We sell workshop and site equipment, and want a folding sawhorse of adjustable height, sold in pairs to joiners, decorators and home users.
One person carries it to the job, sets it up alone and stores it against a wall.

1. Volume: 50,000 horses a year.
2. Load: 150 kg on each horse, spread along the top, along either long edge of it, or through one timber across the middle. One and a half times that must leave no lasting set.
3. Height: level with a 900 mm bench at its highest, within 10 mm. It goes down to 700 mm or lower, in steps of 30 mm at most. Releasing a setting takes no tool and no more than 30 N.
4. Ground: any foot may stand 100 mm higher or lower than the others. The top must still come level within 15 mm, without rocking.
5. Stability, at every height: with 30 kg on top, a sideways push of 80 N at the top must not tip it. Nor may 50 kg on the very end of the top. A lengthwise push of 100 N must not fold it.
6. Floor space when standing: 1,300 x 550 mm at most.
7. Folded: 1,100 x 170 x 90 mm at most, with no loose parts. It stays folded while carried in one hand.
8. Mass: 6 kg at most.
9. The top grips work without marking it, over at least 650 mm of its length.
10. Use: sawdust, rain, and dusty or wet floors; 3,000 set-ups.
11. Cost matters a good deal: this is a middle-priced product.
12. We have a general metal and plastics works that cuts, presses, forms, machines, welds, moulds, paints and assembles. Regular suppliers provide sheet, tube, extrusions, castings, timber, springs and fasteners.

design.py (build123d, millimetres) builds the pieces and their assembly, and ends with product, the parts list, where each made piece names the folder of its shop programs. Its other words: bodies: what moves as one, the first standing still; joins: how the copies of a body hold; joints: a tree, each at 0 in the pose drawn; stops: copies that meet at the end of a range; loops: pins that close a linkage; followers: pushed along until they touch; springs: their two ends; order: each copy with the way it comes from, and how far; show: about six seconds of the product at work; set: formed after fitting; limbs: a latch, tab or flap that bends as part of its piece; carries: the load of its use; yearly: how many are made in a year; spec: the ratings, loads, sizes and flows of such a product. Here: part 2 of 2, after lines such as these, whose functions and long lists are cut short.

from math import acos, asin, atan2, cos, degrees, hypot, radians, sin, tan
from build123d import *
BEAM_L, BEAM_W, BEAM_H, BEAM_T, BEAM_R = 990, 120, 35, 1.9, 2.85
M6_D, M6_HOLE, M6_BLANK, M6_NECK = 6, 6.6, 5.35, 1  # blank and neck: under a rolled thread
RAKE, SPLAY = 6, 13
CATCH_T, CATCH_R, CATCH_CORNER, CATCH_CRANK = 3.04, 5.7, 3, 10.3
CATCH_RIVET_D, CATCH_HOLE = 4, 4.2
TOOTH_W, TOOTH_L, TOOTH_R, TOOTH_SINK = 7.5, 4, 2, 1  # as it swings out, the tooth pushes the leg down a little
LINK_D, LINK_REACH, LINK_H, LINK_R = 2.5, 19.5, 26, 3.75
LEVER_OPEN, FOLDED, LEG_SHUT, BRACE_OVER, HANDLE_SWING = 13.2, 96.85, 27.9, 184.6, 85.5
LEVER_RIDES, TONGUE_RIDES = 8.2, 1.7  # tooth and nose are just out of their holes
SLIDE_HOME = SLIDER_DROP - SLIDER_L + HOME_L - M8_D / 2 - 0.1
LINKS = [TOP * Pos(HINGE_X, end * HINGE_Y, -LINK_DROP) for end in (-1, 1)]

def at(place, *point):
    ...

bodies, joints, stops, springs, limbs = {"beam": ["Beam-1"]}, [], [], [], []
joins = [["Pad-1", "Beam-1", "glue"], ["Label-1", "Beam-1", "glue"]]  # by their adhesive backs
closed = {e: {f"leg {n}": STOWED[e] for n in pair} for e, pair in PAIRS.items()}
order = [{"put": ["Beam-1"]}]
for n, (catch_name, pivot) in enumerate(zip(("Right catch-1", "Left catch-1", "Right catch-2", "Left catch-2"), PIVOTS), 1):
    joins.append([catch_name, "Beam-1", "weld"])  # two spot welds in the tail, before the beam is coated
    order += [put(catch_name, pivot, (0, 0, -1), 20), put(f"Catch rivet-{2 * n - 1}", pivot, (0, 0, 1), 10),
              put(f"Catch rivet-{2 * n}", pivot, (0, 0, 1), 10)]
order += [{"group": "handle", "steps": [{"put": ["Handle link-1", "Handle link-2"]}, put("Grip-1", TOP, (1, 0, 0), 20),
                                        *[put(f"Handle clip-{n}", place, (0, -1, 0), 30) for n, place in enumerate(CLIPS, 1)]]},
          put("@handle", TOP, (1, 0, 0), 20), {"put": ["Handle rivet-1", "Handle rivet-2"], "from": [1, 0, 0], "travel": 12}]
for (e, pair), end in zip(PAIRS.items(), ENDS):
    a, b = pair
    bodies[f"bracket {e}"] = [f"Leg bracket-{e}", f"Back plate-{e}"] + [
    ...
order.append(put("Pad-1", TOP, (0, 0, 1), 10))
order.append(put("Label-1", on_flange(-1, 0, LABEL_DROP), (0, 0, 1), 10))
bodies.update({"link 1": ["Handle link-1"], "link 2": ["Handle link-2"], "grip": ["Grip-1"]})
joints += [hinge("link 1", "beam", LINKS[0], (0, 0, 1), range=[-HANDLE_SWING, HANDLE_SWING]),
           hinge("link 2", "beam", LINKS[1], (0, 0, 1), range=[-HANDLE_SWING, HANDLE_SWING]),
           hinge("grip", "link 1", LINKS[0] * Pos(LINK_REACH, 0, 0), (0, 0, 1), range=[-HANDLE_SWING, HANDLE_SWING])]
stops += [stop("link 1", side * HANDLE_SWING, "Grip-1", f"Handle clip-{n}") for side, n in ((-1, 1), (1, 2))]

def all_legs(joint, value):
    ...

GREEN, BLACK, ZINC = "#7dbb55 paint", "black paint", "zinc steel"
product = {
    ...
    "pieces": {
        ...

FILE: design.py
        "Grip": {"folder": "grip", "material": "mild steel S235", "finish": GREEN, "set": True},
        "Catch rivet": {"bought": f"RIVET {CATCH_RIVET_D}x{BEAM_T + CATCH_T:g}", "finish": GREEN},
        "Pivot spring washer": {"bought": "disc spring DIN 2093 A 20x10.2x1.1", "material": "spring steel", "finish": ZINC},

        "Pivot nut": {"bought": "square weld nut M6, DIN 928", "material": "steel", "finish": BLACK,
                      "threads": [{"male": False, "d": M6_D, "pitch": 1, "from": [0, 0, 0], "to": [0, 0, 5]}]},
        "Leg bolt": {"bought": "ISO7380 M8x45", "finish": ZINC},
        "Leg washer": {"bought": "ISO7089 M8", "finish": ZINC},
        "Leg nut": {"bought": "ISO7040 M8", "finish": ZINC},
        "Knob nut": {"bought": "DIN1587 M6", "finish": ZINC},
        "Lever rivet": {"bought": "semi-tubular rivet 4x28, DIN 6791", "material": "steel", "finish": ZINC, "set": True},
        "Handle rivet": {"bought": "blind rivet 4x8, ISO 15979", "material": "steel", "finish": ZINC, "set": True},
    },
    "bodies": bodies, "joins": joins, "joints": joints, "stops": stops, "springs": springs, "limbs": limbs, "order": order,
    "followers": [{"joint": f"tongue {n}", "between": [f"Lower leg-{n}", f"Upper leg-{n}"], "toward": -1} for n in range(1, 5)],
    "loops": [{"between": ["link 2", "grip"], "at": at(LINKS[1], LINK_REACH, 0, 0), "axis": [0, 0, 1]}],
    "show": [{"move": all_legs("lower leg", -TOOTH_SINK), "seconds": 0.2}, {"move": all_legs("lever", LEVER_OPEN), "seconds": 0.4},
             {"move": all_legs("lower leg", SLIDE_HOME), "seconds": 1.2},
             {"move": {**all_legs("lever", LEVER_RIDES), **all_legs("knob", 180)}, "seconds": 0.5},
             {"move": {"brace 1": 90 - SPLAY, "brace 2": 90 - SPLAY}, "seconds": 0.9}, {"move": {**closed[1], **closed[2]}, "seconds": 0.8},
             {"move": {"bracket 2": 90 + RAKE}, "seconds": 1.2}, {"move": {"bracket 1": 90 + RAKE}, "seconds": 1.2}],
    "carries": [{"on": ["Pad-1"], "newtons": 1470}],  # 150 kg, spread along the pad
    "spec": {"size": [490, 1138, 902], "grams": 6780,
             "loads": [{"on": "Beam-1", "newtons": 100, "way": [0, 1, 0]},  # a hand's push along the loaded beam
                       {"on": "Grip-1", "newtons": 170, "way": [1, 0, 0]},
                       {"joint": "lever 1", "newtons": 100}]},  # a thumb's full force
}
